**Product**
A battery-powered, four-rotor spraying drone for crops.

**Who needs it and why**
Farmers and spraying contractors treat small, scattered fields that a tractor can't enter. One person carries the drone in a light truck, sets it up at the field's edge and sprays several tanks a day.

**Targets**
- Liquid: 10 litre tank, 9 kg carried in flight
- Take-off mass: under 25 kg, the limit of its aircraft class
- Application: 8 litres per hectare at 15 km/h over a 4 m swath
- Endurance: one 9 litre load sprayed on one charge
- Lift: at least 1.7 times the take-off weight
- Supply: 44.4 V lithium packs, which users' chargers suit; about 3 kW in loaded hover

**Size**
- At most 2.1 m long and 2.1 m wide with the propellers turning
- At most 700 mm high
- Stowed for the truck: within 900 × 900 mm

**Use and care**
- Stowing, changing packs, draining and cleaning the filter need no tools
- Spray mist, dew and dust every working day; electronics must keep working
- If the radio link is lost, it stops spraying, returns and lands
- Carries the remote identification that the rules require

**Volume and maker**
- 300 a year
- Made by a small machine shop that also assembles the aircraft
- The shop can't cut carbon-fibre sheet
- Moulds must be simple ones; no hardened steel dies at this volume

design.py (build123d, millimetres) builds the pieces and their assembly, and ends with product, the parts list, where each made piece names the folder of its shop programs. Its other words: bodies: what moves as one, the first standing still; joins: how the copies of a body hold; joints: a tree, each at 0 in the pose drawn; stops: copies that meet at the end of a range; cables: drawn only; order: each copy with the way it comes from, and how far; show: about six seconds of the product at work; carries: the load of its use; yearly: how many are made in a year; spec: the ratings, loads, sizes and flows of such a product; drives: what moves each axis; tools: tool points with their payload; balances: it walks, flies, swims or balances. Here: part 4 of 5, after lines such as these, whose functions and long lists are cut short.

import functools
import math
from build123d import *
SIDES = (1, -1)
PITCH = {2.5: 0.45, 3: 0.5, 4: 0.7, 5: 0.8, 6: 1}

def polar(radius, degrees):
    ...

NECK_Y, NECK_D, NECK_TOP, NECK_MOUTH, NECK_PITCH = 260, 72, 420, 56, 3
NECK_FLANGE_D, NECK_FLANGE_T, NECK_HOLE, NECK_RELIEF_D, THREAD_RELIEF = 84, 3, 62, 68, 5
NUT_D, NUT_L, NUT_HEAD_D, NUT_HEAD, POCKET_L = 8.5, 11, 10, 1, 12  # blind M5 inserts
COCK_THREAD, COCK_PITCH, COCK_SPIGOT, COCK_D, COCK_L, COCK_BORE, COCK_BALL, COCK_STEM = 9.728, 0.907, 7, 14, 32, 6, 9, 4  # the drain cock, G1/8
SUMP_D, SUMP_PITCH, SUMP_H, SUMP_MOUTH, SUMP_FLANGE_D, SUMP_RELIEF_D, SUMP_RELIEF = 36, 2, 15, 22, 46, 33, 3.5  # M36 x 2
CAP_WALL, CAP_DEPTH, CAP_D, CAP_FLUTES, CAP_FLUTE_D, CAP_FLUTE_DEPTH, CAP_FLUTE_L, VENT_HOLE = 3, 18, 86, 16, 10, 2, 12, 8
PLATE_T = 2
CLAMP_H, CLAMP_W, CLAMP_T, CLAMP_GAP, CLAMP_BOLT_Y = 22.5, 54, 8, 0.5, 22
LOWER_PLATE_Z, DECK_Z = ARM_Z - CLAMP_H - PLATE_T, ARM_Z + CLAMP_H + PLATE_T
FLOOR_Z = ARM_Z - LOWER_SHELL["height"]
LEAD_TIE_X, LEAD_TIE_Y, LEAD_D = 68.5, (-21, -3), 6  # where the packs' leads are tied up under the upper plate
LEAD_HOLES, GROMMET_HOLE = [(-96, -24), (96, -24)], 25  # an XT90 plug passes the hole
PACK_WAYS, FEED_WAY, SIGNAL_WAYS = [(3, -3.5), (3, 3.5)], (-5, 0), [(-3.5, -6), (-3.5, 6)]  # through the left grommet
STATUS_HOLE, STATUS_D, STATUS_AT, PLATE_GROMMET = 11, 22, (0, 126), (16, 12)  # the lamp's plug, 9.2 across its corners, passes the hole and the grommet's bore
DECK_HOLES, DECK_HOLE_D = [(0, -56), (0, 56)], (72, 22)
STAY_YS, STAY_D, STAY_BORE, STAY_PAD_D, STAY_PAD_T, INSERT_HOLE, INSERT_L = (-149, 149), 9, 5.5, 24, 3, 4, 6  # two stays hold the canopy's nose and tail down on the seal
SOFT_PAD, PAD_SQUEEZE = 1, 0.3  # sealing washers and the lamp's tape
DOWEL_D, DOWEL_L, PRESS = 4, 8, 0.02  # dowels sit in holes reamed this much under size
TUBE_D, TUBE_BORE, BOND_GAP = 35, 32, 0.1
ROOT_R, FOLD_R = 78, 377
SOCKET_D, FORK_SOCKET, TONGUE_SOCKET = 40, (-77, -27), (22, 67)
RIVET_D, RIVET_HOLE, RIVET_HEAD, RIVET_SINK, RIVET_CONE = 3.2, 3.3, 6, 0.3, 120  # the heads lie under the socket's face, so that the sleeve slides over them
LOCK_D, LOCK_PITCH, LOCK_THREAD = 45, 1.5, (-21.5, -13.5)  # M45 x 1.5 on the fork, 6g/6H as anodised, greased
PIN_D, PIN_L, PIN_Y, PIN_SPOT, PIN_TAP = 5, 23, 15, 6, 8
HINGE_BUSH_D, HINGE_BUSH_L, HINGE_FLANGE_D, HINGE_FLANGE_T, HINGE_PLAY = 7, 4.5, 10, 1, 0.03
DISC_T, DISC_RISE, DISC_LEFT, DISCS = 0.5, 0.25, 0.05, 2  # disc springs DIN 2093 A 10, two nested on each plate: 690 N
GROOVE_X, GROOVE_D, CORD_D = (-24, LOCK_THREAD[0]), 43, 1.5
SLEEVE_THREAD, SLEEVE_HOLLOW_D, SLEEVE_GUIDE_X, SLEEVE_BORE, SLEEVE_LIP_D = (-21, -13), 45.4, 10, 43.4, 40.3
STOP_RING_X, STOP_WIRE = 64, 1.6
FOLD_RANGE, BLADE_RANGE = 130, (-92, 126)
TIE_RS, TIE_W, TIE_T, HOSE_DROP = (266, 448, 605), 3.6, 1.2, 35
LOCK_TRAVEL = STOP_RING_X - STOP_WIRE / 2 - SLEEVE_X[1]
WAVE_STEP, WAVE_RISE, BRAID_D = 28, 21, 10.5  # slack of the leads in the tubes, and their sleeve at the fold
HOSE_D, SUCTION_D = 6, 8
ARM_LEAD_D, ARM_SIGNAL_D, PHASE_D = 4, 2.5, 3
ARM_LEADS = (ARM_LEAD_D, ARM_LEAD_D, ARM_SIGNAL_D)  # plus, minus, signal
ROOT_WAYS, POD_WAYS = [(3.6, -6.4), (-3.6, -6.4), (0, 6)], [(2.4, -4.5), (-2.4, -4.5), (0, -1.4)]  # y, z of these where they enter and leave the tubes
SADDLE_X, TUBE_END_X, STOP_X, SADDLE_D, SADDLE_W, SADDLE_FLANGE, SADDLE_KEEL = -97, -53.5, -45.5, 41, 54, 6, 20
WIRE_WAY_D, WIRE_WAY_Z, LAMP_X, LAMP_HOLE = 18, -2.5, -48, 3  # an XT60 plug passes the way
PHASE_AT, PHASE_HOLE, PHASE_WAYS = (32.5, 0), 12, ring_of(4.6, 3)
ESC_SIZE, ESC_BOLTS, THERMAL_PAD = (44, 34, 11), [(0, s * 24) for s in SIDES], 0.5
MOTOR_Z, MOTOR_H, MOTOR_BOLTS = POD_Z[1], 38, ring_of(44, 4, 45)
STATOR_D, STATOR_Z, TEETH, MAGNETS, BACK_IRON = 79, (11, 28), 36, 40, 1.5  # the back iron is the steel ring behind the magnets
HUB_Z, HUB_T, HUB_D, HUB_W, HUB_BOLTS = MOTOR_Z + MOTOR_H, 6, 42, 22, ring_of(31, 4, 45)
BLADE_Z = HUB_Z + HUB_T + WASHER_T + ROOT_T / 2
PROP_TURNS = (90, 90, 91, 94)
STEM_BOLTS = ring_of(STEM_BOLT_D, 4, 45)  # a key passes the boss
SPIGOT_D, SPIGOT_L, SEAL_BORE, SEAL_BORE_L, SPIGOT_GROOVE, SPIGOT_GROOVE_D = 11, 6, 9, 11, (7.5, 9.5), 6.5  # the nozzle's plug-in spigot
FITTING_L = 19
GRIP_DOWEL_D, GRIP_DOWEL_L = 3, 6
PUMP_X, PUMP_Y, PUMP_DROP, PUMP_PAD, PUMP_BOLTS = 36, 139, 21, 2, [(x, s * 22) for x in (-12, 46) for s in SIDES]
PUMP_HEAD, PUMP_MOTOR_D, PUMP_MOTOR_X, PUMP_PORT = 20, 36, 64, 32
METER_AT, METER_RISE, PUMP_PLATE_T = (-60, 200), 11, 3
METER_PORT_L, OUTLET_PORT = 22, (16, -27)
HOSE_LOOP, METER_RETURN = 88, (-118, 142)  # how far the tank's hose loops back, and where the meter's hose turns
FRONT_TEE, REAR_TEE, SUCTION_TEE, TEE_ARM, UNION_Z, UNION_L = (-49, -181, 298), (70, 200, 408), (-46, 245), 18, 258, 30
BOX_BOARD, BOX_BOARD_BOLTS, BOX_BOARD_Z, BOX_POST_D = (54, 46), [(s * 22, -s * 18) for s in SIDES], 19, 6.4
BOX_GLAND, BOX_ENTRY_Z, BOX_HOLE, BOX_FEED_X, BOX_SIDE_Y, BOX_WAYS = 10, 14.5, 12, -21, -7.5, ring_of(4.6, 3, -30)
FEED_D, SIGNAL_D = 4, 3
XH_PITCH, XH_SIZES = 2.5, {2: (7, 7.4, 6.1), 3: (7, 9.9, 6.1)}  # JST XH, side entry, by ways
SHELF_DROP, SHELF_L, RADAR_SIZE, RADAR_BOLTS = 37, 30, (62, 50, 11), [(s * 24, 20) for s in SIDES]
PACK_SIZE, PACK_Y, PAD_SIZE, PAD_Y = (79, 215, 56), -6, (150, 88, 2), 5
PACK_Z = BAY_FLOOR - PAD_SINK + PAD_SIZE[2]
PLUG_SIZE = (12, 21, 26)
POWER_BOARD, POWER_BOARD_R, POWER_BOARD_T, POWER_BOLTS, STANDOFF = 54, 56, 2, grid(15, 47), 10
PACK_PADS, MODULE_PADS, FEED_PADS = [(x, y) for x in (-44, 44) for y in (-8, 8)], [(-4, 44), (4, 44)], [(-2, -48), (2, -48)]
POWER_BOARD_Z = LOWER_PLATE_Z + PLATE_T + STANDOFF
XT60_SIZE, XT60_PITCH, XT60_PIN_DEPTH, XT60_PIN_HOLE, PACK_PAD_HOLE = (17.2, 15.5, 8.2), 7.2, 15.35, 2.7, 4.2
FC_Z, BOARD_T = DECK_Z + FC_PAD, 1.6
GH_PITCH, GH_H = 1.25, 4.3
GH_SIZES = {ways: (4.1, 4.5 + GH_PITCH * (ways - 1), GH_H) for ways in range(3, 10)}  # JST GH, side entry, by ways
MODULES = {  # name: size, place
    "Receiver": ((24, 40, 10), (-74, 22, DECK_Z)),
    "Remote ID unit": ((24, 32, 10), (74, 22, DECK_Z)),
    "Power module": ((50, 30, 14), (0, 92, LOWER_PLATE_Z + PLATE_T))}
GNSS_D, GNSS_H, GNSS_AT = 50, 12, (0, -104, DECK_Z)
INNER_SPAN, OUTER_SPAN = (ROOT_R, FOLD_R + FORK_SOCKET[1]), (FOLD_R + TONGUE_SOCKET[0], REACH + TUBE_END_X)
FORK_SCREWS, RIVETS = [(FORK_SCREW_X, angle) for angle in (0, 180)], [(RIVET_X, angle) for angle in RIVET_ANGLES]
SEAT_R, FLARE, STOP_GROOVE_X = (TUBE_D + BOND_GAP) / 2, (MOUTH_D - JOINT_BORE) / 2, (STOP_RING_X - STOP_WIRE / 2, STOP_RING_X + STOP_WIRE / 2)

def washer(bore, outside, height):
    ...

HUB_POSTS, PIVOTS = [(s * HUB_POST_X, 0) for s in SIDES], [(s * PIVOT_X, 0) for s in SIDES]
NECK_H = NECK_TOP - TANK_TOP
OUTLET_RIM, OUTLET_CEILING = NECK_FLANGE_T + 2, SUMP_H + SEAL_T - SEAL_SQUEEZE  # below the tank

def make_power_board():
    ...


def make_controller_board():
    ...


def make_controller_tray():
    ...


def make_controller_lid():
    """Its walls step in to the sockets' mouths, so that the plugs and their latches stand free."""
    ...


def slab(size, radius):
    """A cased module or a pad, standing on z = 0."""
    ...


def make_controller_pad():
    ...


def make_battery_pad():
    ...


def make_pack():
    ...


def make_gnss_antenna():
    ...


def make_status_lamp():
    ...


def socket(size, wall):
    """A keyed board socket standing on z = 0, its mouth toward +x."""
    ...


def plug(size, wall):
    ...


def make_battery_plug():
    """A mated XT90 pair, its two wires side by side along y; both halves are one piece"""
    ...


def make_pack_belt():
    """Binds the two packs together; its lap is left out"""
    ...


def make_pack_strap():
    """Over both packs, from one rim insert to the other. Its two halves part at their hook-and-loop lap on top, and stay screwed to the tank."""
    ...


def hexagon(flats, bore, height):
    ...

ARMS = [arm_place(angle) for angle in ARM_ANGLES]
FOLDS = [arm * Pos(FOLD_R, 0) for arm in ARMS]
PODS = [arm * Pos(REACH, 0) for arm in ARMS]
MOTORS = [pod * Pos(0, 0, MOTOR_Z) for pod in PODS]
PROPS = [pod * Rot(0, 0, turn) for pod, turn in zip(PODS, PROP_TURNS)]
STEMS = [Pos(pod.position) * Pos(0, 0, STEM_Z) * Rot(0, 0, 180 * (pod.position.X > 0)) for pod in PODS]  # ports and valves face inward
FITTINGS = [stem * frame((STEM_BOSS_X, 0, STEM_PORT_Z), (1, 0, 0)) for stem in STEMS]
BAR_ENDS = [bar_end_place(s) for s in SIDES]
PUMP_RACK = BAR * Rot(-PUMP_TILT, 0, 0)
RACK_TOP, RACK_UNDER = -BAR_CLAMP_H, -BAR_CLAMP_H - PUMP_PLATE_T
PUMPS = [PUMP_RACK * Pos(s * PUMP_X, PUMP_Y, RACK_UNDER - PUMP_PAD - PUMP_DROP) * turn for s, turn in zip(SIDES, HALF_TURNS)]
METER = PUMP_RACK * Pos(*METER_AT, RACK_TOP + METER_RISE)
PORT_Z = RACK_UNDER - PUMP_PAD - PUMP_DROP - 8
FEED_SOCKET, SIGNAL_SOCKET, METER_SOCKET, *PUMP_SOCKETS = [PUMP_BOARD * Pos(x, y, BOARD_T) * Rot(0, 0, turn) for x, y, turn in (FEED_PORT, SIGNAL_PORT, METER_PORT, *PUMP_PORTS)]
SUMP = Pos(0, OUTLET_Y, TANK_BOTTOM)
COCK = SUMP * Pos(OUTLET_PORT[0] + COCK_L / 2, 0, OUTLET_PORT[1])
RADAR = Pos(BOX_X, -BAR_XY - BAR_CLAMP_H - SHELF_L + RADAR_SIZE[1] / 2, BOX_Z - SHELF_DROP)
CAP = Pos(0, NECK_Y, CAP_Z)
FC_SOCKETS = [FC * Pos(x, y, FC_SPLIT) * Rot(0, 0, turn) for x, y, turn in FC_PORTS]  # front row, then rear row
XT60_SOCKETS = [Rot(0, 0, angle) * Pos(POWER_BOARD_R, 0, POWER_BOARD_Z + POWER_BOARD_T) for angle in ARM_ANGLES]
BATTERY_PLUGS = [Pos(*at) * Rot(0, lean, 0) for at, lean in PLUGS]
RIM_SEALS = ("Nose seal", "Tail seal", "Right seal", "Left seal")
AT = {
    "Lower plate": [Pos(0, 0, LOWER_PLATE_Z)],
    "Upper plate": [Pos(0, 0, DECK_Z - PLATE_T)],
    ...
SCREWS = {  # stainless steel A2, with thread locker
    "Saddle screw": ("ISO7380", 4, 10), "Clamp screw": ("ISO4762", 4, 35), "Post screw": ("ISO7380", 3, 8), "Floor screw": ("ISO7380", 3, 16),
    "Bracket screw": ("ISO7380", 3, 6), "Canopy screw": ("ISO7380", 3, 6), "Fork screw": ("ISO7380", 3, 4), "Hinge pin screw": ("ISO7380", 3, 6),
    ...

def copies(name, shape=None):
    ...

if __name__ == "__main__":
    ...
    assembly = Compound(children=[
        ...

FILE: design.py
        *copies("Board standoff", hexagon(5.5, 3, STANDOFF)),  # Board standoff
        *copies("Power board", make_power_board()),  # Power board
        *copies("Power board screw"),  # Power board screw
        *copies("Motor socket", socket(XT60_SIZE, 1)),  # Motor socket
        *copies("Motor plug", plug(XT60_SIZE, 1)),  # Motor plug
        *copies("Controller pad", make_controller_pad()),  # Controller pad
        *copies("Controller tray", make_controller_tray()),  # Controller tray
        *copies("Controller board", make_controller_board()),  # Controller board
        *copies("Controller lid", make_controller_lid()),  # Controller lid
        *copies("Controller screw"),  # Controller screw
        *copies("Signal socket", socket(GH_SIZES[4], 0.6)),  # Signal socket
        *copies("Signal plug", plug(GH_SIZES[4], 0.6)),  # Signal plug
        *copies("Sensor socket", socket(GH_SIZES[3], 0.6)),  # Sensor socket
        *copies("Sensor plug", plug(GH_SIZES[3], 0.6)),  # Sensor plug
        *copies("Drive socket", socket(GH_SIZES[5], 0.6)),  # Drive socket
        *copies("Drive plug", plug(GH_SIZES[5], 0.6)),  # Drive plug
        *copies("Second drive socket", socket(GH_SIZES[9], 0.6)),  # Second drive socket
        *copies("Second drive plug", plug(GH_SIZES[9], 0.6)),  # Second drive plug
        *copies("Third drive socket", socket(GH_SIZES[7], 0.6)),  # Third drive socket
        *copies("Third drive plug", plug(GH_SIZES[7], 0.6)),  # Third drive plug
        *copies("Fourth drive socket", socket(GH_SIZES[8], 0.6)),  # Fourth drive socket
        *copies("Fourth drive plug", plug(GH_SIZES[8], 0.6)),  # Fourth drive plug
        *copies("Service socket", socket(GH_SIZES[6], 0.6)),  # Service socket
        *copies("GNSS antenna", make_gnss_antenna()),  # GNSS antenna
        *copies("Lamp tape", washer(STATUS_HOLE, STATUS_D, SOFT_PAD)),  # Lamp tape
        *copies("Status lamp", make_status_lamp()),  # Status lamp
        *copies("Battery pad", make_battery_pad()),  # Battery pad
        *copies("Pack", make_pack()),  # Pack
        *copies("Pack belt", make_pack_belt()),  # Pack belt
        *copies("Pack strap", make_pack_strap()),  # Pack strap
        *copies("Strap screw"),  # Strap screw
        *copies("Battery plug", make_battery_plug()),  # Battery plug
        *copies("Receiver", slab(MODULES["Receiver"][0], 2)),  # Receiver
        *copies("Remote ID unit", slab(MODULES["Remote ID unit"][0], 2)),  # Remote ID unit
        *copies("Power module", slab(MODULES["Power module"][0], 2)),  # Power module
    ])


# ---------------------------------------------------------------- The product

def all_of(*names):
    return [f"{name}-{n + 1}" for name in names for n in range(len(AT[name]))]


def of(k, *names, sets=4):
    """The copies that belong to arm k."""
    return [copy for name in names for copy in all_of(name)[k * len(AT[name]) // sets:(k + 1) * len(AT[name]) // sets]]


def one(k, name):
    return of(k, name)[0]


def blades_of(k):
    return of(k // 2, "CW blade" if k % 2 else "CCW blade", sets=2)


def xyz(place, x=0, y=0, z=0):
    return [round(v, 3) for v in (place * Pos(x, y, z)).position]


def way(place, x, y, z):
    return [round(v, 6) for v in (place * Pos(x, y, z)).position - place.position]


def made(name, material, finish, **more):
    return {name: {"folder": name.lower().replace(" ", "_"), "material": material, "finish": finish, **more}}


def bought(name, what, material, finish, grams, **more):
    return {name: {"bought": what, "material": material, "finish": finish, "grams": grams, **more}}


def thread(male, d, start, end, pitch=None):
    return {"male": male, "d": d, "pitch": pitch or PITCH[d], "from": list(start), "to": list(end)}


def taps(d, points, z0, z1):
    return [thread(False, d, (x, y, z0), (x, y, z1)) for x, y in points]


def socket_taps(screws):
    return [thread(False, 3, (x, *polar(SOCKET_D / 2, angle)), (x, *polar(SEAT_R, angle))) for x, angle in screws]


def carbon_tube(name, span):
    length = span[1] - span[0]
    return bought(name, f"roll-wrapped carbon fibre tube {TUBE_D} x {TUBE_BORE}, 3K twill, 90 GPa, 600 MPa, cut to {length:.0f} and drilled", "carbon fibre", CARBON, round(0.245 * length))


ALU, BLACK, ORANGE, CARBON, MILKY = "aluminium 6061-T6", "black anodised", "#ffa010 plastic", "#2a2a2c plastic", "#f2eef0 plastic"
MOTOR = "brushless outrunner motor 8018, 100 KV, 12S, 2200 W, N42SH magnets, on two 6001-2RS bearings"
NOZZLE = "spray nozzle with plug-in spigot, diaphragm anti-drip valve, quick cap and 110-01 flat fan tip"
FITTING = "push-in pneumatic fitting M6, 6 mm tube, straight, with captive gasket, 10 bar"
COCK_UNIT = "mini ball valve G1/8 male to 8 mm push-in, T handle, acetal with FKM seats, 10 bar"
PUMP = "diaphragm pump with brushless motor 44.4 V 25 W, 1.5 L/min, built-in speed controller (3.3 V PWM input) and bypass valve 3.3 bar"

PIECES = {
    **made("Canopy", "ASA", ORANGE), **made("Lower shell", "ASA", ORANGE),
    **made("Nose stay", "PA12", "black plastic"), **made("Tail stay", "PA12", "black plastic"),
    **made("Entry ring", "rubber EPDM", "black rubber"), **made("Shell bracket", "aluminium 5052-H32", BLACK),
    **made("Lower plate", ALU, BLACK), **made("Upper plate", ALU, BLACK),
    **made("Root saddle", ALU, BLACK), **made("Root cap", ALU, BLACK),
    **carbon_tube("Inner tube", INNER_SPAN), **carbon_tube("Outer tube", OUTER_SPAN),
    **made("Hinge fork", ALU, BLACK, threads=[thread(True, LOCK_D, *((x, 0, 0) for x in LOCK_THREAD), LOCK_PITCH), *socket_taps(FORK_SCREWS)]),
    **made("Hinge tongue", ALU, BLACK), **made("Brake plate", "stainless steel 304", "stainless steel"),
    **made("Lock sleeve", ALU, BLACK, threads=[thread(False, LOCK_D, *((x, 0, 0) for x in SLEEVE_THREAD), LOCK_PITCH)]),
    **made("Motor mount", ALU, BLACK), **made("Mount cap", "aluminium 6063-T6", BLACK), **made("Pod cover", ALU, BLACK),
    **made("Thermal pad", "silicone", "grey rubber"), **made("Hub", ALU, BLACK), **made("Hub plate", ALU, BLACK), **made("Nozzle stem", ALU, BLACK),
    **made("Leg clamp", ALU, BLACK), **made("Hanger clip", ALU, BLACK), **made("Skid frame", "aluminium 6063-T6", BLACK), **made("Tank hanger", "aluminium 6063-T6", BLACK),
    **made("Tank saddle", ALU, BLACK), **made("Saddle cap", ALU, BLACK), **made("Crossbar", ALU, BLACK), **made("Crossbar end", ALU, BLACK), **made("Bar clamp", ALU, BLACK),
    **made("Pump plate", ALU, BLACK), **made("Pump pad", "rubber EPDM", "black rubber"), **made("Box plate", "aluminium 5052-H32", BLACK),
    **made("Driver box", "PA12", "#303036 plastic"), **made("Controller tray", "PA12", "black plastic"), **made("Controller lid", "PA12", "black plastic"),
    **made("Controller pad", "foam", "grey foam"), **made("Box gasket", "foam", "black foam"), **made("Battery pad", "rubber EPDM", "black rubber"),
    **made("Tank", "HDPE", MILKY), **made("Filler neck", "HDPE", MILKY, threads=[thread(True, NECK_D, (0, 0, NECK_FLANGE_T + THREAD_RELIEF), (0, 0, NECK_H), NECK_PITCH)]),
    **made("Tank cap", "PP", "black plastic", threads=[thread(False, NECK_D, (0, 0, -CAP_DEPTH), (0, 0, -THREAD_RELIEF), NECK_PITCH)]), **made("Cap seal", "rubber EPDM", "black rubber", flexible=True),
    **made("Sump neck", "HDPE", MILKY, threads=[thread(True, SUMP_D, (0, 0, NECK_FLANGE_T + SUMP_RELIEF), (0, 0, SUMP_H), SUMP_PITCH)]), **made("Sump seal", "rubber EPDM", "black rubber"),
    **made("Power board", "FR4", "black plastic"), **made("Controller board", "FR4", "green plastic"), **made("Pump board", "FR4", "green plastic"),
    **bought("Motor base", MOTOR, "aluminium 7075", BLACK, 78, threads=taps(4, MOTOR_BOLTS, 0, 7)),
    **bought("Motor stator", MOTOR, "silicon steel", "steel", 265), **bought("Motor windings", MOTOR, "copper", "copper", 130),
    **bought("Motor bell", MOTOR, "aluminium 7075", BLACK, 80, threads=taps(3, HUB_BOLTS, MOTOR_H, MOTOR_H - 7)),
    **bought("Motor magnets", MOTOR, "neodymium on steel", "nickel", 95), **bought("Motor shaft", MOTOR, "hardened steel", "steel", 28),
    **bought("Bearing inner ring", MOTOR, "bearing steel", "steel", 6), **bought("Bearing outer ring", MOTOR, "bearing steel", "steel", 15),
    **bought("Speed controller", "sensorless brushless speed controller 12S 80 A, supply limited to 44 A, with current and voltage telemetry, 5 V lamp output, potted with its 12 AWG supply leads", "aluminium", "dark grey paint", 55),
    **bought("Lead anchor", "cable tie 3.6 x 100 with M3 screw eye, nylon, 180 N", "pa66", "black plastic", 0.6, flexible=True),
    **bought("Arm lamp", "LED navigation lamp 5 V 0.5 W, sealed", "PC", "#e8e0e0 plastic", 3),
    **bought("CCW blade", "folding propeller blade 30 x 10 CCW, carbon composite", "carbon fibre", "#38383c plastic", 62),
    **bought("CW blade", "folding propeller blade 30 x 10 CW, carbon composite", "carbon fibre", "#38383c plastic", 62),
    **bought("Pivot bush", "spacer sleeve 8 x 5.3 x 8, stainless", "stainless steel", "stainless steel", 1.8),
    **bought("Blade washer", "thrust washer 8.2 x 18 x 0.5, stainless, PTFE faced", "stainless steel", "blackened steel", 0.6),
    **bought("Blade spring", "disc spring DIN 2093 B, 16 x 8.2 x 0.6, 410 N, stainless", "stainless spring steel", "stainless steel", 0.7, flexible=True),
    **bought("Nozzle body", NOZZLE, "pom", "black plastic", 24),
    **bought("Nozzle gasket", f"O-ring {SPIGOT_GROOVE_D} x {CORD_D}, FKM", "rubber FKM", "black rubber", 0.1),
    **bought("Valve cap", NOZZLE, "pom", "black plastic", 10), **bought("Valve button", NOZZLE, "pom", "#c02030 plastic", 0.4),
    **bought("Nozzle cap", NOZZLE, "pom", "#10a078 plastic", 5), **bought("Nozzle tip", NOZZLE, "pom", "#f08020 plastic", 1),
    **bought("Fitting body", FITTING, "brass", "brass", 10, threads=[thread(True, 6, (0, 0, 0), (0, 0, -5))]), **bought("Fitting collar", FITTING, "pom", "#2848a0 plastic", 0.3),
    **bought("Hose tie", "cable tie 3.6 x 200 with hose holder 6, nylon", "pa66", "black plastic", 1.2, flexible=True),
    **bought("Lead tie", "cable tie 3.6 x 140, nylon, 180 N", "pa66", "black plastic", 0.7, flexible=True),
    **bought("Foot sleeve", "EPDM foam tube 18 x 34, 150 long", "foam", "#2e2e30 foam", 16),
    **bought("Foot collar", "heavy-wall shrink sleeve 18 x 22, 25 long", "rubber", "black rubber", 3),
    **bought("Saddle washer", "saddle washer 4.5 x 12 for an 18 mm tube, aluminium", "aluminium", BLACK, 0.6),
    **bought("Tank nut", "blind heat-set insert M5, 8.5 x 11, barbed and knurled, with flange, stainless", "stainless steel", "blackened steel", 3.3, threads=taps(5, [(0, 0)], NUT_HEAD, NUT_HEAD - NUT_L)),
    **bought("Cap vent", "snap-in breather valve for an 8 mm hole, EPDM", "rubber EPDM", "black rubber", 1, flexible=True),
    **bought("Strainer", "filler basket strainer 56, 30 mesh", "PP", "white plastic", 12),
    **bought("Tank outlet", "tank outlet cap M36x2 with 50 mesh filter and swivel tee, 8 mm push-in and G1/8", "pom", "black plastic", 22,
             threads=[thread(False, SUMP_D, (0, 0, -OUTLET_RIM), (0, 0, -OUTLET_CEILING), SUMP_PITCH), thread(False, COCK_THREAD, *((OUTLET_PORT[0] - x, 0, OUTLET_PORT[1]) for x in (0, COCK_SPIGOT + 2)), COCK_PITCH)]),
    **bought("Cock body", COCK_UNIT, "pom", "black plastic", 8, threads=[thread(True, COCK_THREAD, *((-COCK_L / 2 - x, 0, 0) for x in (0, COCK_SPIGOT)), COCK_PITCH)]), **bought("Cock handle", COCK_UNIT, "pom", "black plastic", 2),
    **bought("Delivery tee", "push-in tee 6 mm hose", "pom", "black plastic", 7), **bought("Hose union", "push-in union 6 mm hose", "pom", "black plastic", 4), **bought("Suction tee", "push-in tee 8 mm hose", "pom", "black plastic", 10),
    **bought("Pump body", PUMP, "PA6-GF30", "black plastic", 215, threads=taps(3, PUMP_BOLTS, PUMP_DROP, PUMP_DROP - 5)), **bought("Pump rotor", PUMP, "stainless steel", "stainless steel", 65),
    **bought("Flow meter", "turbine flow meter 5 V, 0.3 to 6 L/min, 8 mm hose", "pom", "black plastic", 25, threads=taps(3, [(s * 10, 0) for s in SIDES], -METER_RISE, 6 - METER_RISE)),
    **bought("Radar", "24 GHz height radar 5 V 1 W, 0.3 to 15 m, IP67", "PC", "#303036 plastic", 90, threads=taps(3, [(x, SHELF_L - RADAR_SIZE[1] / 2 - z) for x, z in RADAR_BOLTS], 0, -6)),
    **bought("Canopy washer", "EPDM sealing washer 3.2 x 7 x 1", "rubber EPDM", "black rubber", 0.05), **bought("Lamp tape", f"double-sided foam tape ring {STATUS_D} x {STATUS_HOLE} x {SOFT_PAD}", "foam", "black foam", 0.1),
    **bought("Wire bush", f"slit sealing plug for an {WIRE_WAY_D} mm hole, three cables", "rubber EPDM", "black rubber", 1.6),
    **bought("Phase bush", f"slit sealing plug for a {PHASE_HOLE} mm hole, three {PHASE_D} mm cables", "rubber EPDM", "black rubber", 0.6),
    **bought("Root bush", f"slit sealing plug for a {TUBE_BORE} mm tube, three cables", "rubber EPDM", "black rubber", 2.8),
    **{name: piece for name, grams in zip(RIM_SEALS, (2, 2, 1.5, 1.5))
       for piece in bought(name, "T-section edge seal 12 x 4 x 1.5, closed-cell EPDM sponge, self-adhesive, cut to length", "foam", "black foam", grams).values()},
    **bought("Box washer", "bonded seal M3, 3.1 x 7.5 x 1, stainless with EPDM lip", "stainless steel", "stainless steel", 0.2),
    **bought("Box gland", "snap-in strain relief for a 10 mm hole, 3 mm cable", "rubber", "black rubber", 2),
    **bought("Box grommet", "slit sealing grommet for a 12 mm hole, three 3 mm cables, 2 mm panel", "rubber EPDM", "black rubber", 1, flexible=True),
    **bought("Feed grommet", "slit sealing grommet for a 10 mm hole, 4 mm cable, 2 mm panel", "rubber EPDM", "black rubber", 0.6, flexible=True),
    **bought("Plate grommet", "rubber grommet for a 16 mm hole, 16 x 12, 2 mm panel", "rubber EPDM", "black rubber", 1.4, flexible=True),
    **bought("Shell grommet", "slit sealing grommet for a 25 mm hole, two cables, 2 mm panel", "rubber EPDM", "black rubber", 3, flexible=True),
    **bought("Loom grommet", "slit sealing grommet for a 25 mm hole, five cables, 2 mm panel", "rubber EPDM", "black rubber", 3, flexible=True),
    **bought("Frame post", "hexagon standoff M3 x 45, female-female, aluminium", "aluminium", "red paint", 3, threads=taps(3, [(0, 0)], 0, 2 * CLAMP_H)),
    **bought("Board standoff", "board pillar M3 x 10, tapped through, brass", "brass", "brass", 1.7, threads=taps(3, [(0, 0)], 0, STANDOFF)),
    **bought("Shell spacer", "spacer sleeve 10 x 3.2 x 5.5, nylon", "pa66", "black plastic", 0.4),
    **bought("Motor socket", "XT60 board socket, right angle, 60 A", "pa66", "yellow plastic", 4), **bought("Motor plug", "XT60 cable plug, 60 A", "pa66", "yellow plastic", 4),
    **bought("Signal socket", "JST GH board socket, 4 ways", "pa66", "white plastic", 0.2), **bought("Signal plug", "JST GH cable plug, 4 ways", "pa66", "white plastic", 0.1),
    **bought("Drive socket", "JST GH board socket, 5 ways", "pa66", "white plastic", 0.2), **bought("Drive plug", "JST GH cable plug, 5 ways", "pa66", "white plastic", 0.1),
    **bought("Second drive socket", "JST GH board socket, 9 ways", "pa66", "white plastic", 0.4), **bought("Second drive plug", "JST GH cable plug, 9 ways", "pa66", "white plastic", 0.2),
    **bought("Third drive socket", "JST GH board socket, 7 ways", "pa66", "white plastic", 0.3), **bought("Third drive plug", "JST GH cable plug, 7 ways", "pa66", "white plastic", 0.2),
    **bought("Fourth drive socket", "JST GH board socket, 8 ways", "pa66", "white plastic", 0.4), **bought("Fourth drive plug", "JST GH cable plug, 8 ways", "pa66", "white plastic", 0.2),
    **bought("Sensor socket", "JST GH board socket, 3 ways", "pa66", "white plastic", 0.2), **bought("Sensor plug", "JST GH cable plug, 3 ways", "pa66", "white plastic", 0.1),
    **bought("Service socket", "JST GH board socket, 6 ways", "pa66", "white plastic", 0.3),
    **bought("Feed socket", "JST XH board socket, side entry, 2 ways, 3 A 250 V", "pa66", "white plastic", 0.3), **bought("Feed plug", "JST XH cable plug, 2 ways, 3 A 250 V", "pa66", "white plastic", 0.2),
    **bought("Pump socket", "JST XH board socket, side entry, 3 ways, 3 A 250 V", "pa66", "white plastic", 0.4), **bought("Pump plug", "JST XH cable plug, 3 ways, 3 A 250 V", "pa66", "white plastic", 0.3),
    **bought("Battery plug", "XT90-S anti-spark connector pair, 90 A", "pa66", "#f0a020 plastic", 16),
    **bought("Receiver", "2.4 GHz control and telemetry receiver 5 V 1 W", "ABS", "black plastic", 18),
    **bought("Remote ID unit", "remote identification transmitter 5 V 0.3 W", "ABS", "dark grey plastic", 12),
    **bought("Power module", "fused step-down module 12S to 5 V 3 A, with battery voltage output", "aluminium", BLACK, 28),
    **bought("GNSS antenna", "GNSS receiver with compass on CAN bus, 5 V 0.5 W", "ABS", "black plastic", 38),
    **bought("Status lamp", "RGB status lamp 5 V 0.5 W, sealed", "PC", "#e8e0e0 plastic", 5),
    **bought("Pack", "lithium polymer battery 12S 44.4 V 8 Ah 15C, with protection board and thermistor", "lithium polymer", "#e6e2e6 plastic", 2050),
    **bought("Pack belt", "hook-and-loop strap 25 x 800", "nylon webbing", "black fabric", 14, flexible=True), **bought("Pack strap", "two-part hook-and-loop strap 20 x 400, an eyelet in each half", "nylon webbing", "black fabric", 9, flexible=True),
    "Root dowel": {"bought": f"ISO2338 {DOWEL_D}x{DOWEL_L}"}, "Mount dowel": {"bought": f"ISO2338 {DOWEL_D}x6"}, "Saddle dowel": {"bought": f"ISO2338 {GRIP_DOWEL_D}x{GRIP_DOWEL_L}"},
    "Stay insert": {"bought": f"INSERT M3x{INSERT_L}"},
    **bought("Hinge pin", f"pivot pin {PIN_D} h6 x {PIN_L}, tapped M3 at both ends, stainless, hardened and ground", "hardened stainless steel", "stainless steel", 2.7,
             threads=taps(3, [(0, 0)], 0, PIN_TAP) + taps(3, [(0, 0)], PIN_L, PIN_L - PIN_TAP)),
    **bought("Hinge bush", f"flanged plain bush {PIN_D} x {HINGE_BUSH_D} x {HINGE_BUSH_L}, flange {HINGE_FLANGE_D}, bronze CuSn8", "phosphor bronze", "bronze", 1.1),
    **bought("Hinge spring", "disc spring DIN 2093 A, 10 x 5.2 x 0.5, 325 N, stainless", "stainless spring steel", "stainless steel", 0.2, flexible=True),
    **bought("Tongue rivet", f"countersunk blind rivet {RIVET_D} x 8, closed end, stainless, grip 3 to 5", "stainless steel", "stainless steel", 0.6, set=True),
    **bought("Stop ring", f"round wire retaining ring {SOCKET_D} x {STOP_WIRE}, stainless", "stainless spring steel", "blackened steel", 2, flexible=True),
    "Sleeve O-ring": {"bought": f"ORING {GROOVE_D}x{CORD_D}"}, "Leg nut": {"bought": "ISO10511 M4"}, **{name: {"bought": "ISO10511 M3"} for name in ("Crossbar nut", "Clip nut", "Hanger nut", "Box nut")},
    **{name: {"bought": f"{standard} {'' if standard == 'TAPPING' else 'M'}{d}x{length}", "finish": "stainless steel"} for name, (standard, d, length) in SCREWS.items()},
}

MOTOR_FIXED, MOTOR_MOVING = ("Motor base", "Motor stator", "Motor windings", "Bearing outer ring"), ("Motor bell", "Motor magnets", "Motor shaft", "Bearing inner ring")
NOZZLE_PARTS = ("Nozzle body", "Valve cap", "Valve button", "Nozzle cap", "Nozzle tip")
LOCK_TURN = round(360 * LOCK_TRAVEL / LOCK_PITCH)
SPIN = [1 if k % 2 == 0 else -1 for k in range(4)]
BODIES, JOINTS, JOINS, STOPS, DRIVES = {"frame": ["Lower plate-1"]}, [], [], [], []


def stowed(k, turns=0):
    """The hub across the arm, and both blades folded back along it."""
    return {f"rotor {k + 1}": SPIN[k] * 360 * turns + 90 - PROP_TURNS[k], f"blade {k + 1}a": 90, f"blade {k + 1}b": -90}

for k in range(4):
    n = k + 1
    BODIES[f"arm {n}"] = of(k, "Hinge tongue", "Hinge bush", "Tongue rivet", "Stop ring", "Outer tube", "Motor mount", "Mount cap", "Mount dowel", "Wire bush", "Phase bush", "Mount screw", "Pod cover", "Cover screw",
                            "Thermal pad", "Speed controller", "Speed controller screw", "Lead anchor", "Anchor screw", "Arm lamp", "Motor screw", "Nozzle stem", "Stem screw", "Stem neck screw",
                            "Nozzle gasket", "Nozzle screw", "Fitting body", "Fitting collar", *MOTOR_FIXED, *NOZZLE_PARTS) + of(k, "Hose tie")[1:]
    BODIES[f"sleeve {n}"] = of(k, "Lock sleeve")
    BODIES[f"rotor {n}"] = of(k, *MOTOR_MOVING, "Hub", "Hub screw", "Hub plate", "Hub plate screw", "Pivot screw", "Pivot bush", "Blade washer", "Blade spring")
    JOINTS += [
        {"name": f"fold {n}", "type": "hinge", "on": "frame", "moves": f"arm {n}", "at": xyz(FOLDS[k], y=PIN_Y), "axis": [0, 0, 1], "range": [0, FOLD_RANGE], "holds_by": [one(k, "Brake plate"), one(k, "Hinge bush")],
         "after": {f"lock {n}": LOCK_TURN, **stowed(k), **stowed((k + 1) % 4)}},
        {"name": f"lock {n}", "type": "screw", "on": f"arm {n}", "moves": f"sleeve {n}", "at": xyz(FOLDS[k]), "axis": way(FOLDS[k], 1, 0, 0), "pitch": LOCK_PITCH, "range": [0, LOCK_TURN]},
        {"name": f"rotor {n}", "type": "hinge", "on": f"arm {n}", "moves": f"rotor {n}", "at": xyz(MOTORS[k]), "axis": [0, 0, 1]}]
    for blade_copy, letter, (x, y), pad in zip(blades_of(k), "ab", PIVOTS, of(k, "Blade washer")):
        BODIES[f"blade {n}{letter}"] = [blade_copy]
        JOINTS.append({"name": f"blade {n}{letter}", "type": "hinge", "on": f"rotor {n}", "moves": f"blade {n}{letter}", "at": xyz(PROPS[k], x, y, BLADE_Z), "axis": [0, 0, 1], "range": sorted(SPIN[k] * end for end in BLADE_RANGE), "holds_by": [pad, blade_copy]})
    STOPS += [{"joint": f"fold {n}", "at": at, "between": of(k, "Hinge tongue", "Hinge fork")} for at in (0, FOLD_RANGE)]
    DRIVES.append({"joint": f"rotor {n}", "by": of(k, "Motor stator", "Motor magnets"), "rated": 2.4, "peak": 4.5, "speed": 25200, "brake": False})
    tube, outer = one(k, "Inner tube"), one(k, "Outer tube")
    JOINS += [[one(k, "Hinge fork"), tube, "glue"], [one(k, "Hinge tongue"), outer, "glue"], [one(k, "Hinge pin"), one(k, "Hinge fork"), "press"], [one(k, "Leg clamp"), tube, "clamp"],
              [one(k, "Stop ring"), one(k, "Hinge tongue"), "snap"], *[[bush, one(k, "Hinge tongue"), "press"] for bush in of(k, "Hinge bush")], [one(k, "Root bush"), tube, "press"],
              *[[rivet, outer, "stake"] for rivet in of(k, "Tongue rivet")],
              [one(k, "Entry ring"), tube, "press"], [one(k, "Mount dowel"), one(k, "Motor mount"), "press"], *[[bush, one(k, "Motor mount"), "press"] for bush in of(k, "Wire bush", "Phase bush")], [one(k, "Mount cap"), outer, "clamp"], [one(k, "Arm lamp"), one(k, "Motor mount"), "glue"],
              [one(k, "Hanger clip"), one(k, "Leg clamp"), "clamp"], [one(k, "Hanger clip"), f"Tank hanger-{1 if k in (1, 2) else 2}", "clamp"],
              [one(k, "Motor socket"), "Power board-1", "solder"], [one(k, "Motor plug"), one(k, "Motor socket"), "press"],
              *[[tie, on, "tie"] for tie, on in zip(of(k, "Hose tie"), (tube, outer, outer))], *[[cap, tube, "clamp"] for cap in of(k, "Root cap")],
              [one(k, "Root dowel"), one(k, "Root saddle"), "press"]]

for k in range(2):
    n = k + 1
    BODIES[f"pump {n}"] = [f"Pump rotor-{n}"]
    JOINTS.append({"name": f"pump {n}", "type": "hinge", "on": "frame", "moves": f"pump {n}", "at": xyz(PUMPS[k]), "axis": way(PUMPS[k], 1, 0, 0)})
    DRIVES.append({"joint": f"pump {n}", "by": [f"Pump body-{n}", f"Pump rotor-{n}"], "rated": 0.06, "peak": 0.12, "speed": 18000, "brake": False})
    JOINS += [*[[foot, f"Skid frame-{n}", "press"] for foot in of(k, "Foot sleeve", "Foot collar", sets=2)], *[[cap, f"Tank hanger-{n}", "clamp"] for cap in of(k, "Saddle cap", sets=2)],
              [f"Saddle dowel-{n}", f"Tank saddle-{2 * n - 1}", "press"],
              [f"Pump socket-{n}", "Pump board-1", "solder"], [f"Pump plug-{n}", f"Pump socket-{n}", "press"], [f"Pack-{n}", "Battery pad-1", "rests"], ["Pack belt-1", f"Pack-{n}", "tie"]]

BODIES["cap"] = all_of("Tank cap", "Cap vent")
JOINTS.append({"name": "cap", "type": "screw", "on": "frame", "moves": "cap", "at": xyz(CAP), "axis": [0, 0, 1], "pitch": NECK_PITCH, "range": [0, 360 * CAP_DEPTH / NECK_PITCH], "comes_out": True})
BODIES["drain"] = all_of("Cock handle")
JOINTS.append({"name": "drain", "type": "hinge", "on": "frame", "moves": "drain", "at": xyz(COCK), "axis": [0, 0, 1], "range": [0, 90], "holds_by": all_of("Cock body", "Cock handle")})
JOINS += [join for stay_copy, insert in zip(all_of("Nose stay", "Tail stay"), all_of("Stay insert")) for join in ([stay_copy, "Canopy-1", "glue"], [insert, stay_copy, "press"])]
BOX_SOCKETS, BOX_PLUGS = [[all_of(f"{kind} {half}")[-1] for kind in ("Signal", "Sensor")] for half in ("socket", "plug")]
CONTROLLER_SOCKETS = [copy for copy in all_of("Signal socket", "Sensor socket", "Drive socket", "Second drive socket", "Third drive socket", "Fourth drive socket", "Service socket") if copy not in BOX_SOCKETS]
CONTROLLER_PLUGS = [copy for copy in all_of("Signal plug", "Sensor plug", "Drive plug", "Second drive plug", "Third drive plug", "Fourth drive plug") if copy not in BOX_PLUGS]
JOINS += [*[[seal, "Lower shell-1", "glue"] for seal in all_of(*RIM_SEALS, "Lamp tape")], ["Status lamp-1", "Lamp tape-1", "glue"], *[[nut, "Tank-1", "press"] for nut in all_of("Tank nut")],
          *[[clamp, "Crossbar-1", "clamp"] for clamp in all_of("Bar clamp")], *[[s, "Controller board-1", "solder"] for s in CONTROLLER_SOCKETS], *[[s, "Pump board-1", "solder"] for s in BOX_SOCKETS],
          *[[p, s, "press"] for p, s in zip(BOX_PLUGS + CONTROLLER_PLUGS, BOX_SOCKETS + CONTROLLER_SOCKETS)], *[[unit, "Upper plate-1", "glue"] for unit in all_of("Receiver", "Remote ID unit", "GNSS antenna", "Controller pad")],
          ["Controller tray-1", "Controller pad-1", "glue"], ["Power module-1", "Lower plate-1", "glue"], ["Battery pad-1", "Tank-1", "rests"], ["Box gasket-1", "Box plate-1", "glue"],
          ["Feed socket-1", "Pump board-1", "solder"], ["Feed plug-1", "Feed socket-1", "press"], *[[seal, "Lower shell-1", "snap"] for seal in all_of("Loom grommet", "Shell grommet")],
          ["Filler neck-1", "Tank-1", "weld"], ["Cap vent-1", "Tank cap-1", "snap"], ["Sump neck-1", "Tank-1", "weld"], ["Box gland-1", "Driver box-1", "snap"],
          ["Plate grommet-1", "Lower plate-1", "snap"], ["Feed grommet-1", "Driver box-1", "snap"], ["Box grommet-1", "Driver box-1", "snap"], *[[tie, "Upper plate-1", "tie"] for tie in all_of("Lead tie")]]


# ---- Order of assembly

ABOVE, BELOW = [0, 0, 1], [0, 0, -1]


def put(names, source=None, travel=30, **more):
    return {"put": names, **({"from": source, "travel": travel} if source else {}), **more}


def driven(names, travel=40, axis=(0, 0, 1)):
    """Screws, nuts and plugs, each along its own axis; those that come from one side share a step."""
    steps = {}
    for copy in names:
        name, _, number = copy.rpartition("-")
        steps.setdefault(tuple(way(AT[name][int(number) - 1], *axis)), []).append(copy)
    return [put(group, list(source), travel) for source, group in steps.items()]


def group(name, *steps):
    return {"group": name, "steps": list(steps)}


def arm_steps(k):
    n, out, mine = k + 1, way(ARMS[k], 1, 0, 0), functools.partial(of, k)
    return [
        group(f"pod cover {n}", put(mine("Pod cover")), put(mine("Thermal pad"), ABOVE), put(mine("Speed controller"), ABOVE), *driven(mine("Speed controller screw")), put(mine("Lead anchor"), ABOVE), *driven(mine("Anchor screw")),
              put(mine("Nozzle stem"), BELOW), *[put([bolt], path=[[0, 0, -20], way(STEMS[k], 2 * x, 2 * y, 0)]) for bolt, (x, y) in zip(mine("Stem screw"), STEM_BOLTS)], *driven(mine("Stem neck screw"), 20)),
        group(f"pod {n}", put(mine("Motor mount")), put(mine("Mount dowel"), BELOW), put(mine(*MOTOR_FIXED, *MOTOR_MOVING), ABOVE), *driven(mine("Motor screw")), put(mine("Phase bush"), BELOW),
              put([f"@pod cover {n}"], BELOW), *driven(mine("Cover screw")), put(mine("Wire bush"), way(ARMS[k], -1, 0, 0), 50), put(mine("Arm lamp"), BELOW), put(mine("Fitting body", "Fitting collar"), way(FITTINGS[k], 0, 0, 1)),
              group(f"nozzle {n}", put(mine(*NOZZLE_PARTS)), put(mine("Nozzle gasket"), ABOVE)), put([f"@nozzle {n}"], BELOW), *driven(mine("Nozzle screw"), 20)),
        group(f"tongue {n}", put(mine("Hinge tongue")), *driven(mine("Hinge bush"), 25)),
        group(f"arm {n}", put(mine("Inner tube")), put(mine("Entry ring"), out, 220), put(mine("Leg clamp"), out, 180), *driven(mine("Leg clamp screw")), put(mine("Hinge fork"), out, 60), *driven(mine("Fork screw")),
              put(mine("Sleeve O-ring"), out), *[put(mine("Hinge spring")[layer::DISCS], out) for layer in reversed(range(DISCS))], put(mine("Brake plate"), out), put([f"@tongue {n}"], out),
              put(mine("Hinge pin"), ABOVE, 40), *driven(mine("Hinge pin screw")), put(mine("Lock sleeve"), out, 100), put(mine("Stop ring"), out), put(mine("Outer tube"), out, 60), *driven(mine("Tongue rivet")),
              put([f"@pod {n}"], path=[[0, 0, -3], way(ARMS[k], 60, 0, 0)]), put(mine("Mount cap"), ABOVE), *driven(mine("Mount screw")), put(mine("Hose tie"), in_place="tied"), put(mine("Root bush"), way(ARMS[k], -1, 0, 0))),
        put([f"@arm {n}"], ABOVE, 260), put(mine("Motor plug"), out, 10)]


def propeller_steps(k):
    mine = functools.partial(of, k)
    return [put(mine("Hub"), ABOVE), *driven(mine("Hub screw")), put(mine("Pivot bush"), ABOVE), put(mine("Blade washer")[:2], ABOVE), put(blades_of(k), ABOVE),
            put(mine("Blade washer")[2:], ABOVE), put(mine("Blade spring"), ABOVE), put(mine("Hub plate"), ABOVE), *driven(mine("Hub plate screw", "Pivot screw"))]


def skid_steps(k):
    n = k + 1
    return [group(f"skid {n}", put([f"Skid frame-{n}"]), put(of(k, "Foot collar", sets=2), along=f"Skid frame-{n}"), put(of(k, "Foot sleeve", sets=2), along=f"Skid frame-{n}")), put([f"@skid {n}"], BELOW, 60)]


def hanger_steps(k):
    n, out, (front, rear) = k + 1, [SIDES[k], 0, 0], of(k, "Tank saddle", sets=2)
    return [group(f"front saddle {n}", put([front]), put([f"Saddle dowel-{n}"], out)), put([f"@front saddle {n}"], out), put([rear], out), put([f"Tank hanger-{n}"], out), put(of(k, "Saddle cap", sets=2), out)]


RACK_UP, NOSE = way(PUMP_RACK, 0, 0, 1), [0, -1, 0]
RACK_DOWN, TAIL = way(PUMP_RACK, 0, 0, -1), [0, 1, 0]
ORDER = [
    put(all_of("Lower plate")), put(all_of("Plate grommet"), ABOVE),
    put(all_of("Root saddle"), ABOVE), put(all_of("Root dowel"), ABOVE), *driven(all_of("Saddle screw")),
    put(all_of("Board standoff"), ABOVE), *driven(all_of("Power board screw")[:4]),
    group("power board", put(all_of("Power board")), put(all_of("Motor socket"), ABOVE)),
    put(["@power board"], ABOVE), *driven(all_of("Power board screw")[4:]), put(all_of("Power module", "Frame post"), ABOVE),
    *[step for k in range(4) for step in arm_steps(k)],
    put(all_of("Root cap"), ABOVE),
    group("deck", put(all_of("Upper plate")), put(all_of("Shell bracket"), BELOW), *driven(all_of("Bracket screw"))),
    put(["@deck"], ABOVE), *driven(all_of("Clamp screw", "Post screw")), put(all_of("Lead tie"), in_place="tied"),
    group("controller board", put(all_of("Controller board")), put(CONTROLLER_SOCKETS, ABOVE)),
    group("flight controller", put(all_of("Controller tray")), put(["@controller board"], ABOVE), put(all_of("Controller lid"), ABOVE), *driven(all_of("Controller screw"))),
    put(all_of("Controller pad", "Receiver", "Remote ID unit", "GNSS antenna"), ABOVE), put(["@flight controller"], ABOVE),
    group("lower shell", put(all_of("Lower shell")), put(all_of("Lamp tape"), BELOW), put(all_of("Status lamp"), BELOW), put(all_of("Shell spacer"), ABOVE, 40)),
    put(["@lower shell"], BELOW, 45), *driven(all_of("Floor screw")), put(all_of("Loom grommet", "Shell grommet"), BELOW), put(all_of(*RIM_SEALS), ABOVE, 60),
    *driven(CONTROLLER_PLUGS, 10, axis=(1, 0, 0)),
    group("canopy", put(all_of("Canopy")), put(all_of("Nose stay", "Tail stay"), BELOW, 80), *driven(all_of("Stay insert"))),
    put(["@canopy"], ABOVE, 100), *driven(all_of("Canopy washer")), *driven(all_of("Canopy screw")), *driven(all_of("Stay screw")),
    put(all_of("Hanger clip"), BELOW), *skid_steps(0), *skid_steps(1), *driven(all_of("Leg bolt", "Leg nut", "Pinch screw"), 32), *driven(all_of("Clip bolt")), *driven(all_of("Clip nut"), 10),
    group("tank", put(all_of("Tank")), *driven(all_of("Tank nut")), put(all_of("Filler neck"), ABOVE), put(all_of("Sump neck"), BELOW), put(all_of("Sump seal"), BELOW),
          group("outlet", put(all_of("Tank outlet")), put(all_of("Cock body", "Cock handle"), [1, 0, 0])), put(["@outlet"], BELOW, 40), put(all_of("Battery pad", "Strainer"), ABOVE, 60),
          group("cap", put(all_of("Tank cap")), put(all_of("Cap seal"), BELOW), put(all_of("Cap vent"), ABOVE)), put(["@cap"], ABOVE),
          *hanger_steps(0), *hanger_steps(1), *driven(all_of("Tank screw")), *driven(all_of("Saddle cap screw"))),
    put(["@tank"], BELOW, 60), *driven(all_of("Hanger bolt", "Clip screw"), 32),
    *[put([nut], path=[way(place, 0, 0, 16), [0, math.copysign(120, place.position.Y), 0]]) for nut, place in zip(all_of("Hanger nut"), AT["Hanger nut"])],
    group("pumps", put(all_of("Pump plate")), put(all_of("Pump pad"), RACK_DOWN), *[put(of(k, "Pump body", "Pump rotor", sets=2), RACK_DOWN) for k in range(2)], *driven(all_of("Pump screw")),
          put(all_of("Flow meter"), RACK_UP), *driven(all_of("Meter screw"))),
    group("box plate", put(all_of("Box plate")), put(all_of("Radar"), BELOW), *driven(all_of("Radar screw")), put(all_of("Box gasket"), NOSE)),
    group("pump board", put(all_of("Pump board")), put(all_of("Feed socket", "Pump socket") + BOX_SOCKETS, TAIL)),
    group("box", put(all_of("Driver box")), put(["@pump board"], TAIL), *driven(all_of("Pump board screw")), put(all_of("Feed plug") + BOX_PLUGS[:1], path=[[0, 0, 4], [0, 30, 0]]),
          put(all_of("Pump plug") + BOX_PLUGS[1:], path=[[5, 0, 0], [0, 30, 0]]), *driven(all_of("Box gland", "Feed grommet", "Box grommet"))),
    group("crossbar", put(all_of("Crossbar")), put(all_of("Bar clamp"), [1, 0, 0], 330), put(["Crossbar end-1"], [1, 0, 0]), put(["Crossbar end-2"], [-1, 0, 0]), *driven(all_of("Crossbar screw", "Crossbar nut")),
          put(["@box plate"], NOSE, 40), *driven(all_of("Box washer")), *driven(all_of("Bar clamp screw")[4:]), put(["@box"], NOSE), *driven(all_of("Box screw")), *driven(all_of("Box nut")),
          put(["@pumps"], RACK_DOWN), *driven(all_of("Bar clamp screw")[:4])),
    put(["@crossbar"], way(BAR_ENDS[0], 0, 0, -1), 80), *driven(all_of("Saddle washer")), *driven(all_of("Crossbar bolt")),
    put(all_of("Delivery tee")[:1], NOSE, 60), put(all_of("Delivery tee")[1:], ABOVE), put(all_of("Suction tee", "Hose union"), BELOW),
    *[step for k in range(4) for step in propeller_steps(k)],
    *[put([pack], path=[[0, 0, 35], [0, -320, 0]]) for pack in all_of("Pack")], put(all_of("Pack belt"), in_place="tied"), put(all_of("Pack strap"), in_place="tied"), *driven(all_of("Strap screw"), 15),
    put(all_of("Battery plug"), NOSE, 140)]


# ---- Cables and hoses
# The phase leads are soldered to the motor's and sealed in shrink sleeve in the pod; these joints are left out
# 44.4 V rail: two 12S packs in parallel, charged together, each through its XT90-S plug and two 8 AWG leads to the power board. Loaded hover takes 70 A and full throttle 176 A:
#   35 and 88 A through each 90 A plug. Should one pack's protection board open, the other (120 A) holds the hover until the aircraft has landed.
#   The plugs are the isolator; the motor lines have no fuse, since one that blew would drop the aircraft.
#   Each of the four XT60 sockets feeds an 80 A speed controller through two 12 AWG leads (44 A at most), which are potted into it and tied down beside it; the keyed XT60 is their only joint.
#   Three phase leads go on to the stator (47 A at most).
#   A 3 A fuse on the power board guards the feed cable to the pump board, where each pump (0.6 A, 1.1 A at its peak) has a 1.5 A fuse. Each pump commutates itself, at the speed
#   that its signal asks for. At 0.8 L/min one pump feeds its two tips at 3.1 bar; over 3.3 bar its bypass opens. A regulator on the pump board gives the flow meter its 5 V.
# 5 V rail: power module, 0.7 of its 3 A, to the flight controller, and from its sockets through a resettable 0.75 A fuse to receiver, GNSS antenna and remote ID unit (0.36 A),
#   and through one of 0.5 A to status lamp and radar (0.3 A): a unit's lead is fused in whichever socket it fits.
# Flight controller: a signal cable to each speed controller (throttle and arm lamp out; its current back, from which the charge used is summed), a CAN bus to the GNSS antenna and its compass,
#   a cable to the pump board (two pump signals out, the flow meter's pulses back), one to the radar, and the battery voltage from the power module.
# Keying: on each board, like sockets have like supply pins. On the flight controller three ways take the supply in, four give fused 5 V, five the pumps' and the first motor's signals, six serve the programmer, and nine, seven and eight the second, third and fourth motor;
#   the pumps' socket leaves the throttle pin open, so that the first motor's lead starts nothing there, and take-off waits until each motor's current has answered its own throttle. At the pump board the signal cable has four ways, the flow meter's three.
# Fail-safe: a lost link or a low battery stops the pumps only. The motors keep running: the aircraft holds its place by GNSS and radar, returns, and lands.
# Stop: only the transmitter's disarm switch, or a finished landing, stops the motors. There are no brakes or encoders.

def lead(d, finish, corners, arm=None, after=0, bend=None):
    """A cable along straights between corners, each rounded as widely as its legs allow. Corners from 'after' on ride on that arm."""
    points = [Vector(p) for p in corners]
    legs = [b - a for a, b in zip(points, points[1:])]
    turns = [0, *(math.tan(math.radians(a.get_angle(b) / 2)) for a, b in zip(legs, legs[1:])), 0]
    fits = [leg.length / max(a + b, 1e-9) for leg, a, b in zip(legs, turns, turns[1:])]
    through = [(0, points[0], legs[0])]
    for i in range(1, len(legs)):
        run = turns[i] * min(fits[i - 1], fits[i], bend or 1e3)
        through += [(i, points[i] - legs[i - 1].normalized() * run, legs[i - 1]), (i, points[i] + legs[i].normalized() * run, legs[i])]
    through.append((len(legs), points[-1], legs[-1]))
    kept = [t for t, following in zip(through, through[1:]) if (following[1] - t[1]).length > 1] + through[-1:]
    return {"d": d, "finish": finish, "through": [[arm if arm and i >= after else "frame", [round(v, 2) for v in p], [round(v, 4) for v in t.normalized()]] for i, p, t in kept]}


def port(index, reach=0):
    """The back of a signal plug, or a point that far behind it."""
    return xyz(FC_SOCKETS[index], 4 + reach, 0, GH_H / 2)


def down_the_deck(index, z):
    x, y, _ = port(index)
    y = math.copysign(DECK_HOLES[1][1], y)
    return [port(index), (x, y, port(index)[2]), (x, y, z)]


def through_the_arm(k, root, fold, pod):
    """Along both tubes, by y and z at the root, the fold and the pod. Waves on each side of the fold hold nearly 50 mm of slack between the tubes' two bushes; folding takes 20."""
    def waves(start):
        return [(start, 0), *((start + 20 + WAVE_STEP * n, WAVE_RISE * (-1) ** n) for n in range(4)), (start + 40 + 3 * WAVE_STEP, 0)]

    y, z = fold
    inner = [xyz(ARMS[k], ROOT_R + 30, *root)] + [xyz(ARMS[k], r, y, z + lift) for r, lift in ((160, 0), *waves(200), (FOLD_R - 25, 0))]
    outer = [xyz(ARMS[k], r, y, z + lift) for r, lift in ((FOLD_R + 25, 0), *waves(FOLD_R + 50), (630, 0))]
    return inner, outer + [xyz(PODS[k], x, *pod) for x in (SADDLE_X + 10, -ESC_SIZE[0] / 2)]


RED, DARK, CLEAR_HOSE = "red rubber", "black rubber", "#dcdce2 plastic"
CABLES = []
for k, signal_port in enumerate((0, 5, 11, 6)):
    arm, side, fore = f"arm {k + 1}", math.copysign(1, PODS[k].position.X), math.copysign(1, PODS[k].position.Y)
    starts = [[xyz(XT60_SOCKETS[k], XT60_SIZE[0] / 2, s * XT60_PITCH / 2, XT60_SIZE[2] / 2)] for s in SIDES] + [down_the_deck(signal_port, 546) + [xyz(ARMS[k], 42, *ROOT_WAYS[2])]]
    for d, colour, start, *ways in zip(ARM_LEADS, (RED, DARK, DARK), starts, ROOT_WAYS, ((2.3, -2), (-2.3, -2), (0, 2.5)), POD_WAYS):
        inner, outer = through_the_arm(k, *ways)
        CABLES.append(lead(d, colour, start + inner + outer, arm, len(start + inner)))
    CABLES.append(lead(BRAID_D, "black fabric", [xyz(FOLDS[k], x, 0, -0.5) for x in (-25, 25)], arm, 1))  # a braided sleeve over the three leads at the fold
    for (dx, y), low in zip(PHASE_WAYS, (-8.5, -5, -5)):
        CABLES.append(lead(PHASE_D, DARK, [xyz(PODS[k], x, y, z) for x, z in ((ESC_SIZE[0] / 2, low), (PHASE_AT[0] + dx, low), (PHASE_AT[0] + dx, MOTOR_Z + STATOR_Z[0] - 3.5))], arm))
    CABLES.append(lead(1.5, DARK, [xyz(PODS[k], x, 0, z) for x, z in ((-ESC_SIZE[0] / 2, -8), (LAMP_X, -8), (LAMP_X, -SADDLE_D / 2))], arm, bend=4.6))
    tee = Vector(FRONT_TEE if fore < 0 else REAR_TEE) + Vector(side * TEE_ARM, 0, 0)
    climb = [(side * 118, *FRONT_TEE[1:]), (side * 160, -140, 345), (side * 172, -150, 400)] if fore < 0 else [(side * 150, *REAR_TEE[1:])]
    inner = [tee, *climb, xyz(ARMS[k], 226, 0, -85), xyz(ARMS[k], 226, 0, -HOSE_DROP), xyz(ARMS[k], TIE_RS[0] - 4, 0, -HOSE_DROP), xyz(ARMS[k], TIE_RS[0] + 25, 0, -HOSE_DROP), xyz(ARMS[k], 350, 0, -HOSE_DROP - 6)]
    outer = [xyz(ARMS[k], r, 0, -HOSE_DROP) for r in (TIE_RS[1] - 25, TIE_RS[1] + 25, TIE_RS[2] + 45)] + [xyz(FITTINGS[k], z=z) for z in (FITTING_L + 45, FITTING_L - 8)]
    CABLES.append(lead(HOSE_D, CLEAR_HOSE, inner + outer, arm, len(inner)))

TOP_OF_BOARD, UNDER_DECK = POWER_BOARD_Z + POWER_BOARD_T, DECK_Z - PLATE_T - LEAD_D / 2 - 0.1
for k, (plug_place, (hole_x, hole_y)) in enumerate(zip(BATTERY_PLUGS, LEAD_HOLES)):
    for s, (x, y), (dx, dy) in zip((-1, 1), PACK_PADS[2 * k:], PACK_WAYS):
        hx, hy, half = hole_x - math.copysign(dx, hole_x), hole_y + dy, PLUG_SIZE[2] / 2
        CABLES.append(lead(LEAD_D, DARK, [(x, y, TOP_OF_BOARD), (x, y, UNDER_DECK), (hx, hy, UNDER_DECK), (hx, hy, FLOOR_Z - 14), xyz(plug_place, 0, 5 * s, half + 19), xyz(plug_place, 0, 5 * s, half)], bend=3 * LEAD_D))
        onward = [(-104 + 3.2 * s, -8 - 4 * s, 412 + 4 * s), (-PACK_SIZE[0], -8 - 4 * s, 412 + 4 * s)] if k == 0 else [(12 + 6 * s, 40, 441), (20 + 4 * s, 80, 441), (22 + 4 * s, 92, PACK_Z + PACK_SIZE[2])]
        CABLES.append(lead(LEAD_D, DARK, [xyz(plug_place, 0, 5 * s, -half), xyz(plug_place, 0, 5 * s, -half - (33 if k == 0 else 22) + 3.5 * (s - 1)), *onward]))

MODULE_Y, MODULE_Z = MODULES["Power module"][1][1] - MODULES["Power module"][0][1] / 2, LOWER_PLATE_Z + PLATE_T
EXIT_X, EXIT_Y = LEAD_HOLES[0]


def down_the_leg(dx, dy):
    """From the left grommet, past the tank and down behind the front left leg."""
    return [(EXIT_X + dx, EXIT_Y + dy, 536), (EXIT_X + dx, EXIT_Y + dy, 474), (-117 + dx, -150 + dy, 425), (-142 + dx, -176 + dy, 355)]


def into(place, height, reach):
    """The last straight of a lead, to the back of its plug."""
    return [xyz(place, x, 0, height / 2) for x in (4 + reach, 4)]


CABLES += [
    *[lead(2, colour, [(x, y, TOP_OF_BOARD), (x, y, TOP_OF_BOARD + 9), (x, y + 20, MODULE_Z + 10), (x, MODULE_Y, MODULE_Z + 10)]) for (x, y), colour in zip(MODULE_PADS, (RED, DARK))],
    lead(2.5, DARK, down_the_deck(9, MODULE_Z + 7) + [(port(9)[0], MODULE_Y, MODULE_Z + 7)]),
    lead(2.5, DARK, down_the_deck(10, 538) + [(*STATUS_AT, 538), (*STATUS_AT, FLOOR_Z)], bend=10),
    lead(2.5, DARK, [port(3), port(3, 20), (port(3)[0], GNSS_AT[1] + GNSS_D / 2 + 14, DECK_Z + 4), (port(3)[0], GNSS_AT[1] + GNSS_D / 2 - 1, DECK_Z + 4)]),
    lead(2.5, DARK, [port(4), port(4, 12), (74, -42, DECK_Z + 8), (74, -12, DECK_Z + 5), (74, 6, DECK_Z + 5)]),
    lead(2.5, DARK, [port(7), port(7, 32), (-74, 62, DECK_Z + 7), (-74, 42, DECK_Z + 5)]),
    lead(FEED_D, DARK, [(0, FEED_PADS[0][1], TOP_OF_BOARD), (0, FEED_PADS[0][1], 536), (-50, -38, 536), *down_the_leg(*FEED_WAY), (-152, -200, 322), *into(FEED_SOCKET, XH_SIZES[2][2], 26)]),
    lead(SIGNAL_D, DARK, down_the_deck(1, 542) + [(-45, -26, 540), *down_the_leg(*SIGNAL_WAYS[0]), (-152, -205, 322), *into(SIGNAL_SOCKET, 2 * (BOX_BOARD_Z - BOARD_T - BOX_ENTRY_Z), 47)]),
    lead(SIGNAL_D, DARK, down_the_deck(2, 542) + [(-45, -16, 540), *down_the_leg(*SIGNAL_WAYS[1]), (-172, -214, 280), (-172, -214, 222), xyz(RADAR, -RADAR_SIZE[0] / 2, -7, -6)]),
]
PUMP_LEADS = ((PUMP_SOCKETS[0], XH_SIZES[3][2], [(-58, -18, 22), (-72, 100, 4), (-80, 100, -30), (-80, PUMP_Y - 18, PORT_Z + 8)]),
              (PUMP_SOCKETS[1], XH_SIZES[3][2], [(-52, -18, 20), (-56, 26, 18), (-50, 52, -20), (80, 85, -26), (80, PUMP_Y - 18, PORT_Z + 8)]),
              (METER_SOCKET, GH_H, [(-64, -16, 20), (-66, 80, 14), (-76, 166, 6), (METER_AT[0] - 8, METER_AT[1] - 11, RACK_TOP + 2 * METER_RISE - 4)]))
for hole, (place, height, onward) in zip(BOX_WAYS, PUMP_LEADS):
    start = into(place, height, 4)[::-1] + [xyz(AT["Box grommet"][0], *hole, z) for z in (-9, 12)]
    CABLES.append(lead(SIGNAL_D, DARK, start + [xyz(PUMP_RACK, *p) for p in onward]))


def on_rack(*points):
    return [xyz(PUMP_RACK, *p) for p in points]


PORT_IN, METER_IN, TEE_X, TEE_Y = PUMP_PORT - 8, METER_PORT_L - 8, *SUCTION_TEE
CABLES += [
    # a loop of 170 mm lets the outlet come down with its filter, and the tank move against the pump plate
    lead(SUCTION_D, CLEAR_HOSE, [*(xyz(SUMP, 0, y, OUTLET_PORT[1]) for y in (OUTLET_PORT[0] - 8, HOSE_LOOP)), *(xyz(METER, y=y) for y in (HOSE_LOOP, METER_IN))]),
    lead(SUCTION_D, CLEAR_HOSE, [xyz(METER, y=-METER_IN), *on_rack((METER_AT[0], METER_RETURN[1], RACK_TOP + METER_RISE), (*METER_RETURN, RACK_TOP + METER_RISE), (METER_RETURN[0], TEE_Y, PORT_Z), (TEE_X - 8, TEE_Y, PORT_Z))]),
    lead(SUCTION_D, CLEAR_HOSE, on_rack((TEE_X, TEE_Y - 10, PORT_Z), (TEE_X, TEE_Y - 30, PORT_Z), (-PUMP_X, PUMP_Y + 45, PORT_Z), (-PUMP_X, PUMP_Y + PORT_IN, PORT_Z))),
    lead(SUCTION_D, CLEAR_HOSE, on_rack((TEE_X + 8, TEE_Y, PORT_Z), (0, TEE_Y, PORT_Z), (0, 118, PORT_Z + 6), (-22, 52, -24), (PUMP_X, 60, PORT_Z), (PUMP_X, PUMP_Y - PORT_IN, PORT_Z))),
    lead(HOSE_D, CLEAR_HOSE, [*on_rack((-PUMP_X, PUMP_Y - PORT_IN, PORT_Z), (-PUMP_X, 62, PORT_Z)), (*FRONT_TEE[:2], 212), (*FRONT_TEE[:2], UNION_Z - 4)]),
    lead(HOSE_D, CLEAR_HOSE, [(*FRONT_TEE[:2], z) for z in (UNION_Z + 4, FRONT_TEE[2] - 10)]),
    lead(HOSE_D, CLEAR_HOSE, [*on_rack((PUMP_X, PUMP_Y + PORT_IN, PORT_Z), (PUMP_X, 270, PORT_Z)), (*REAR_TEE[:2], 270), (*REAR_TEE[:2], REAR_TEE[2] - 10)]),
]


SHOW_TURNS = 4


def all_arms(joint, value):
    return {f"{joint} {k + 1}": value for k in range(4)}


def spraying(turns):
    return {**{f"rotor {k + 1}": SPIN[k] * 360 * turns for k in range(4)}, "pump 1": 360 * turns, "pump 2": 360 * turns}
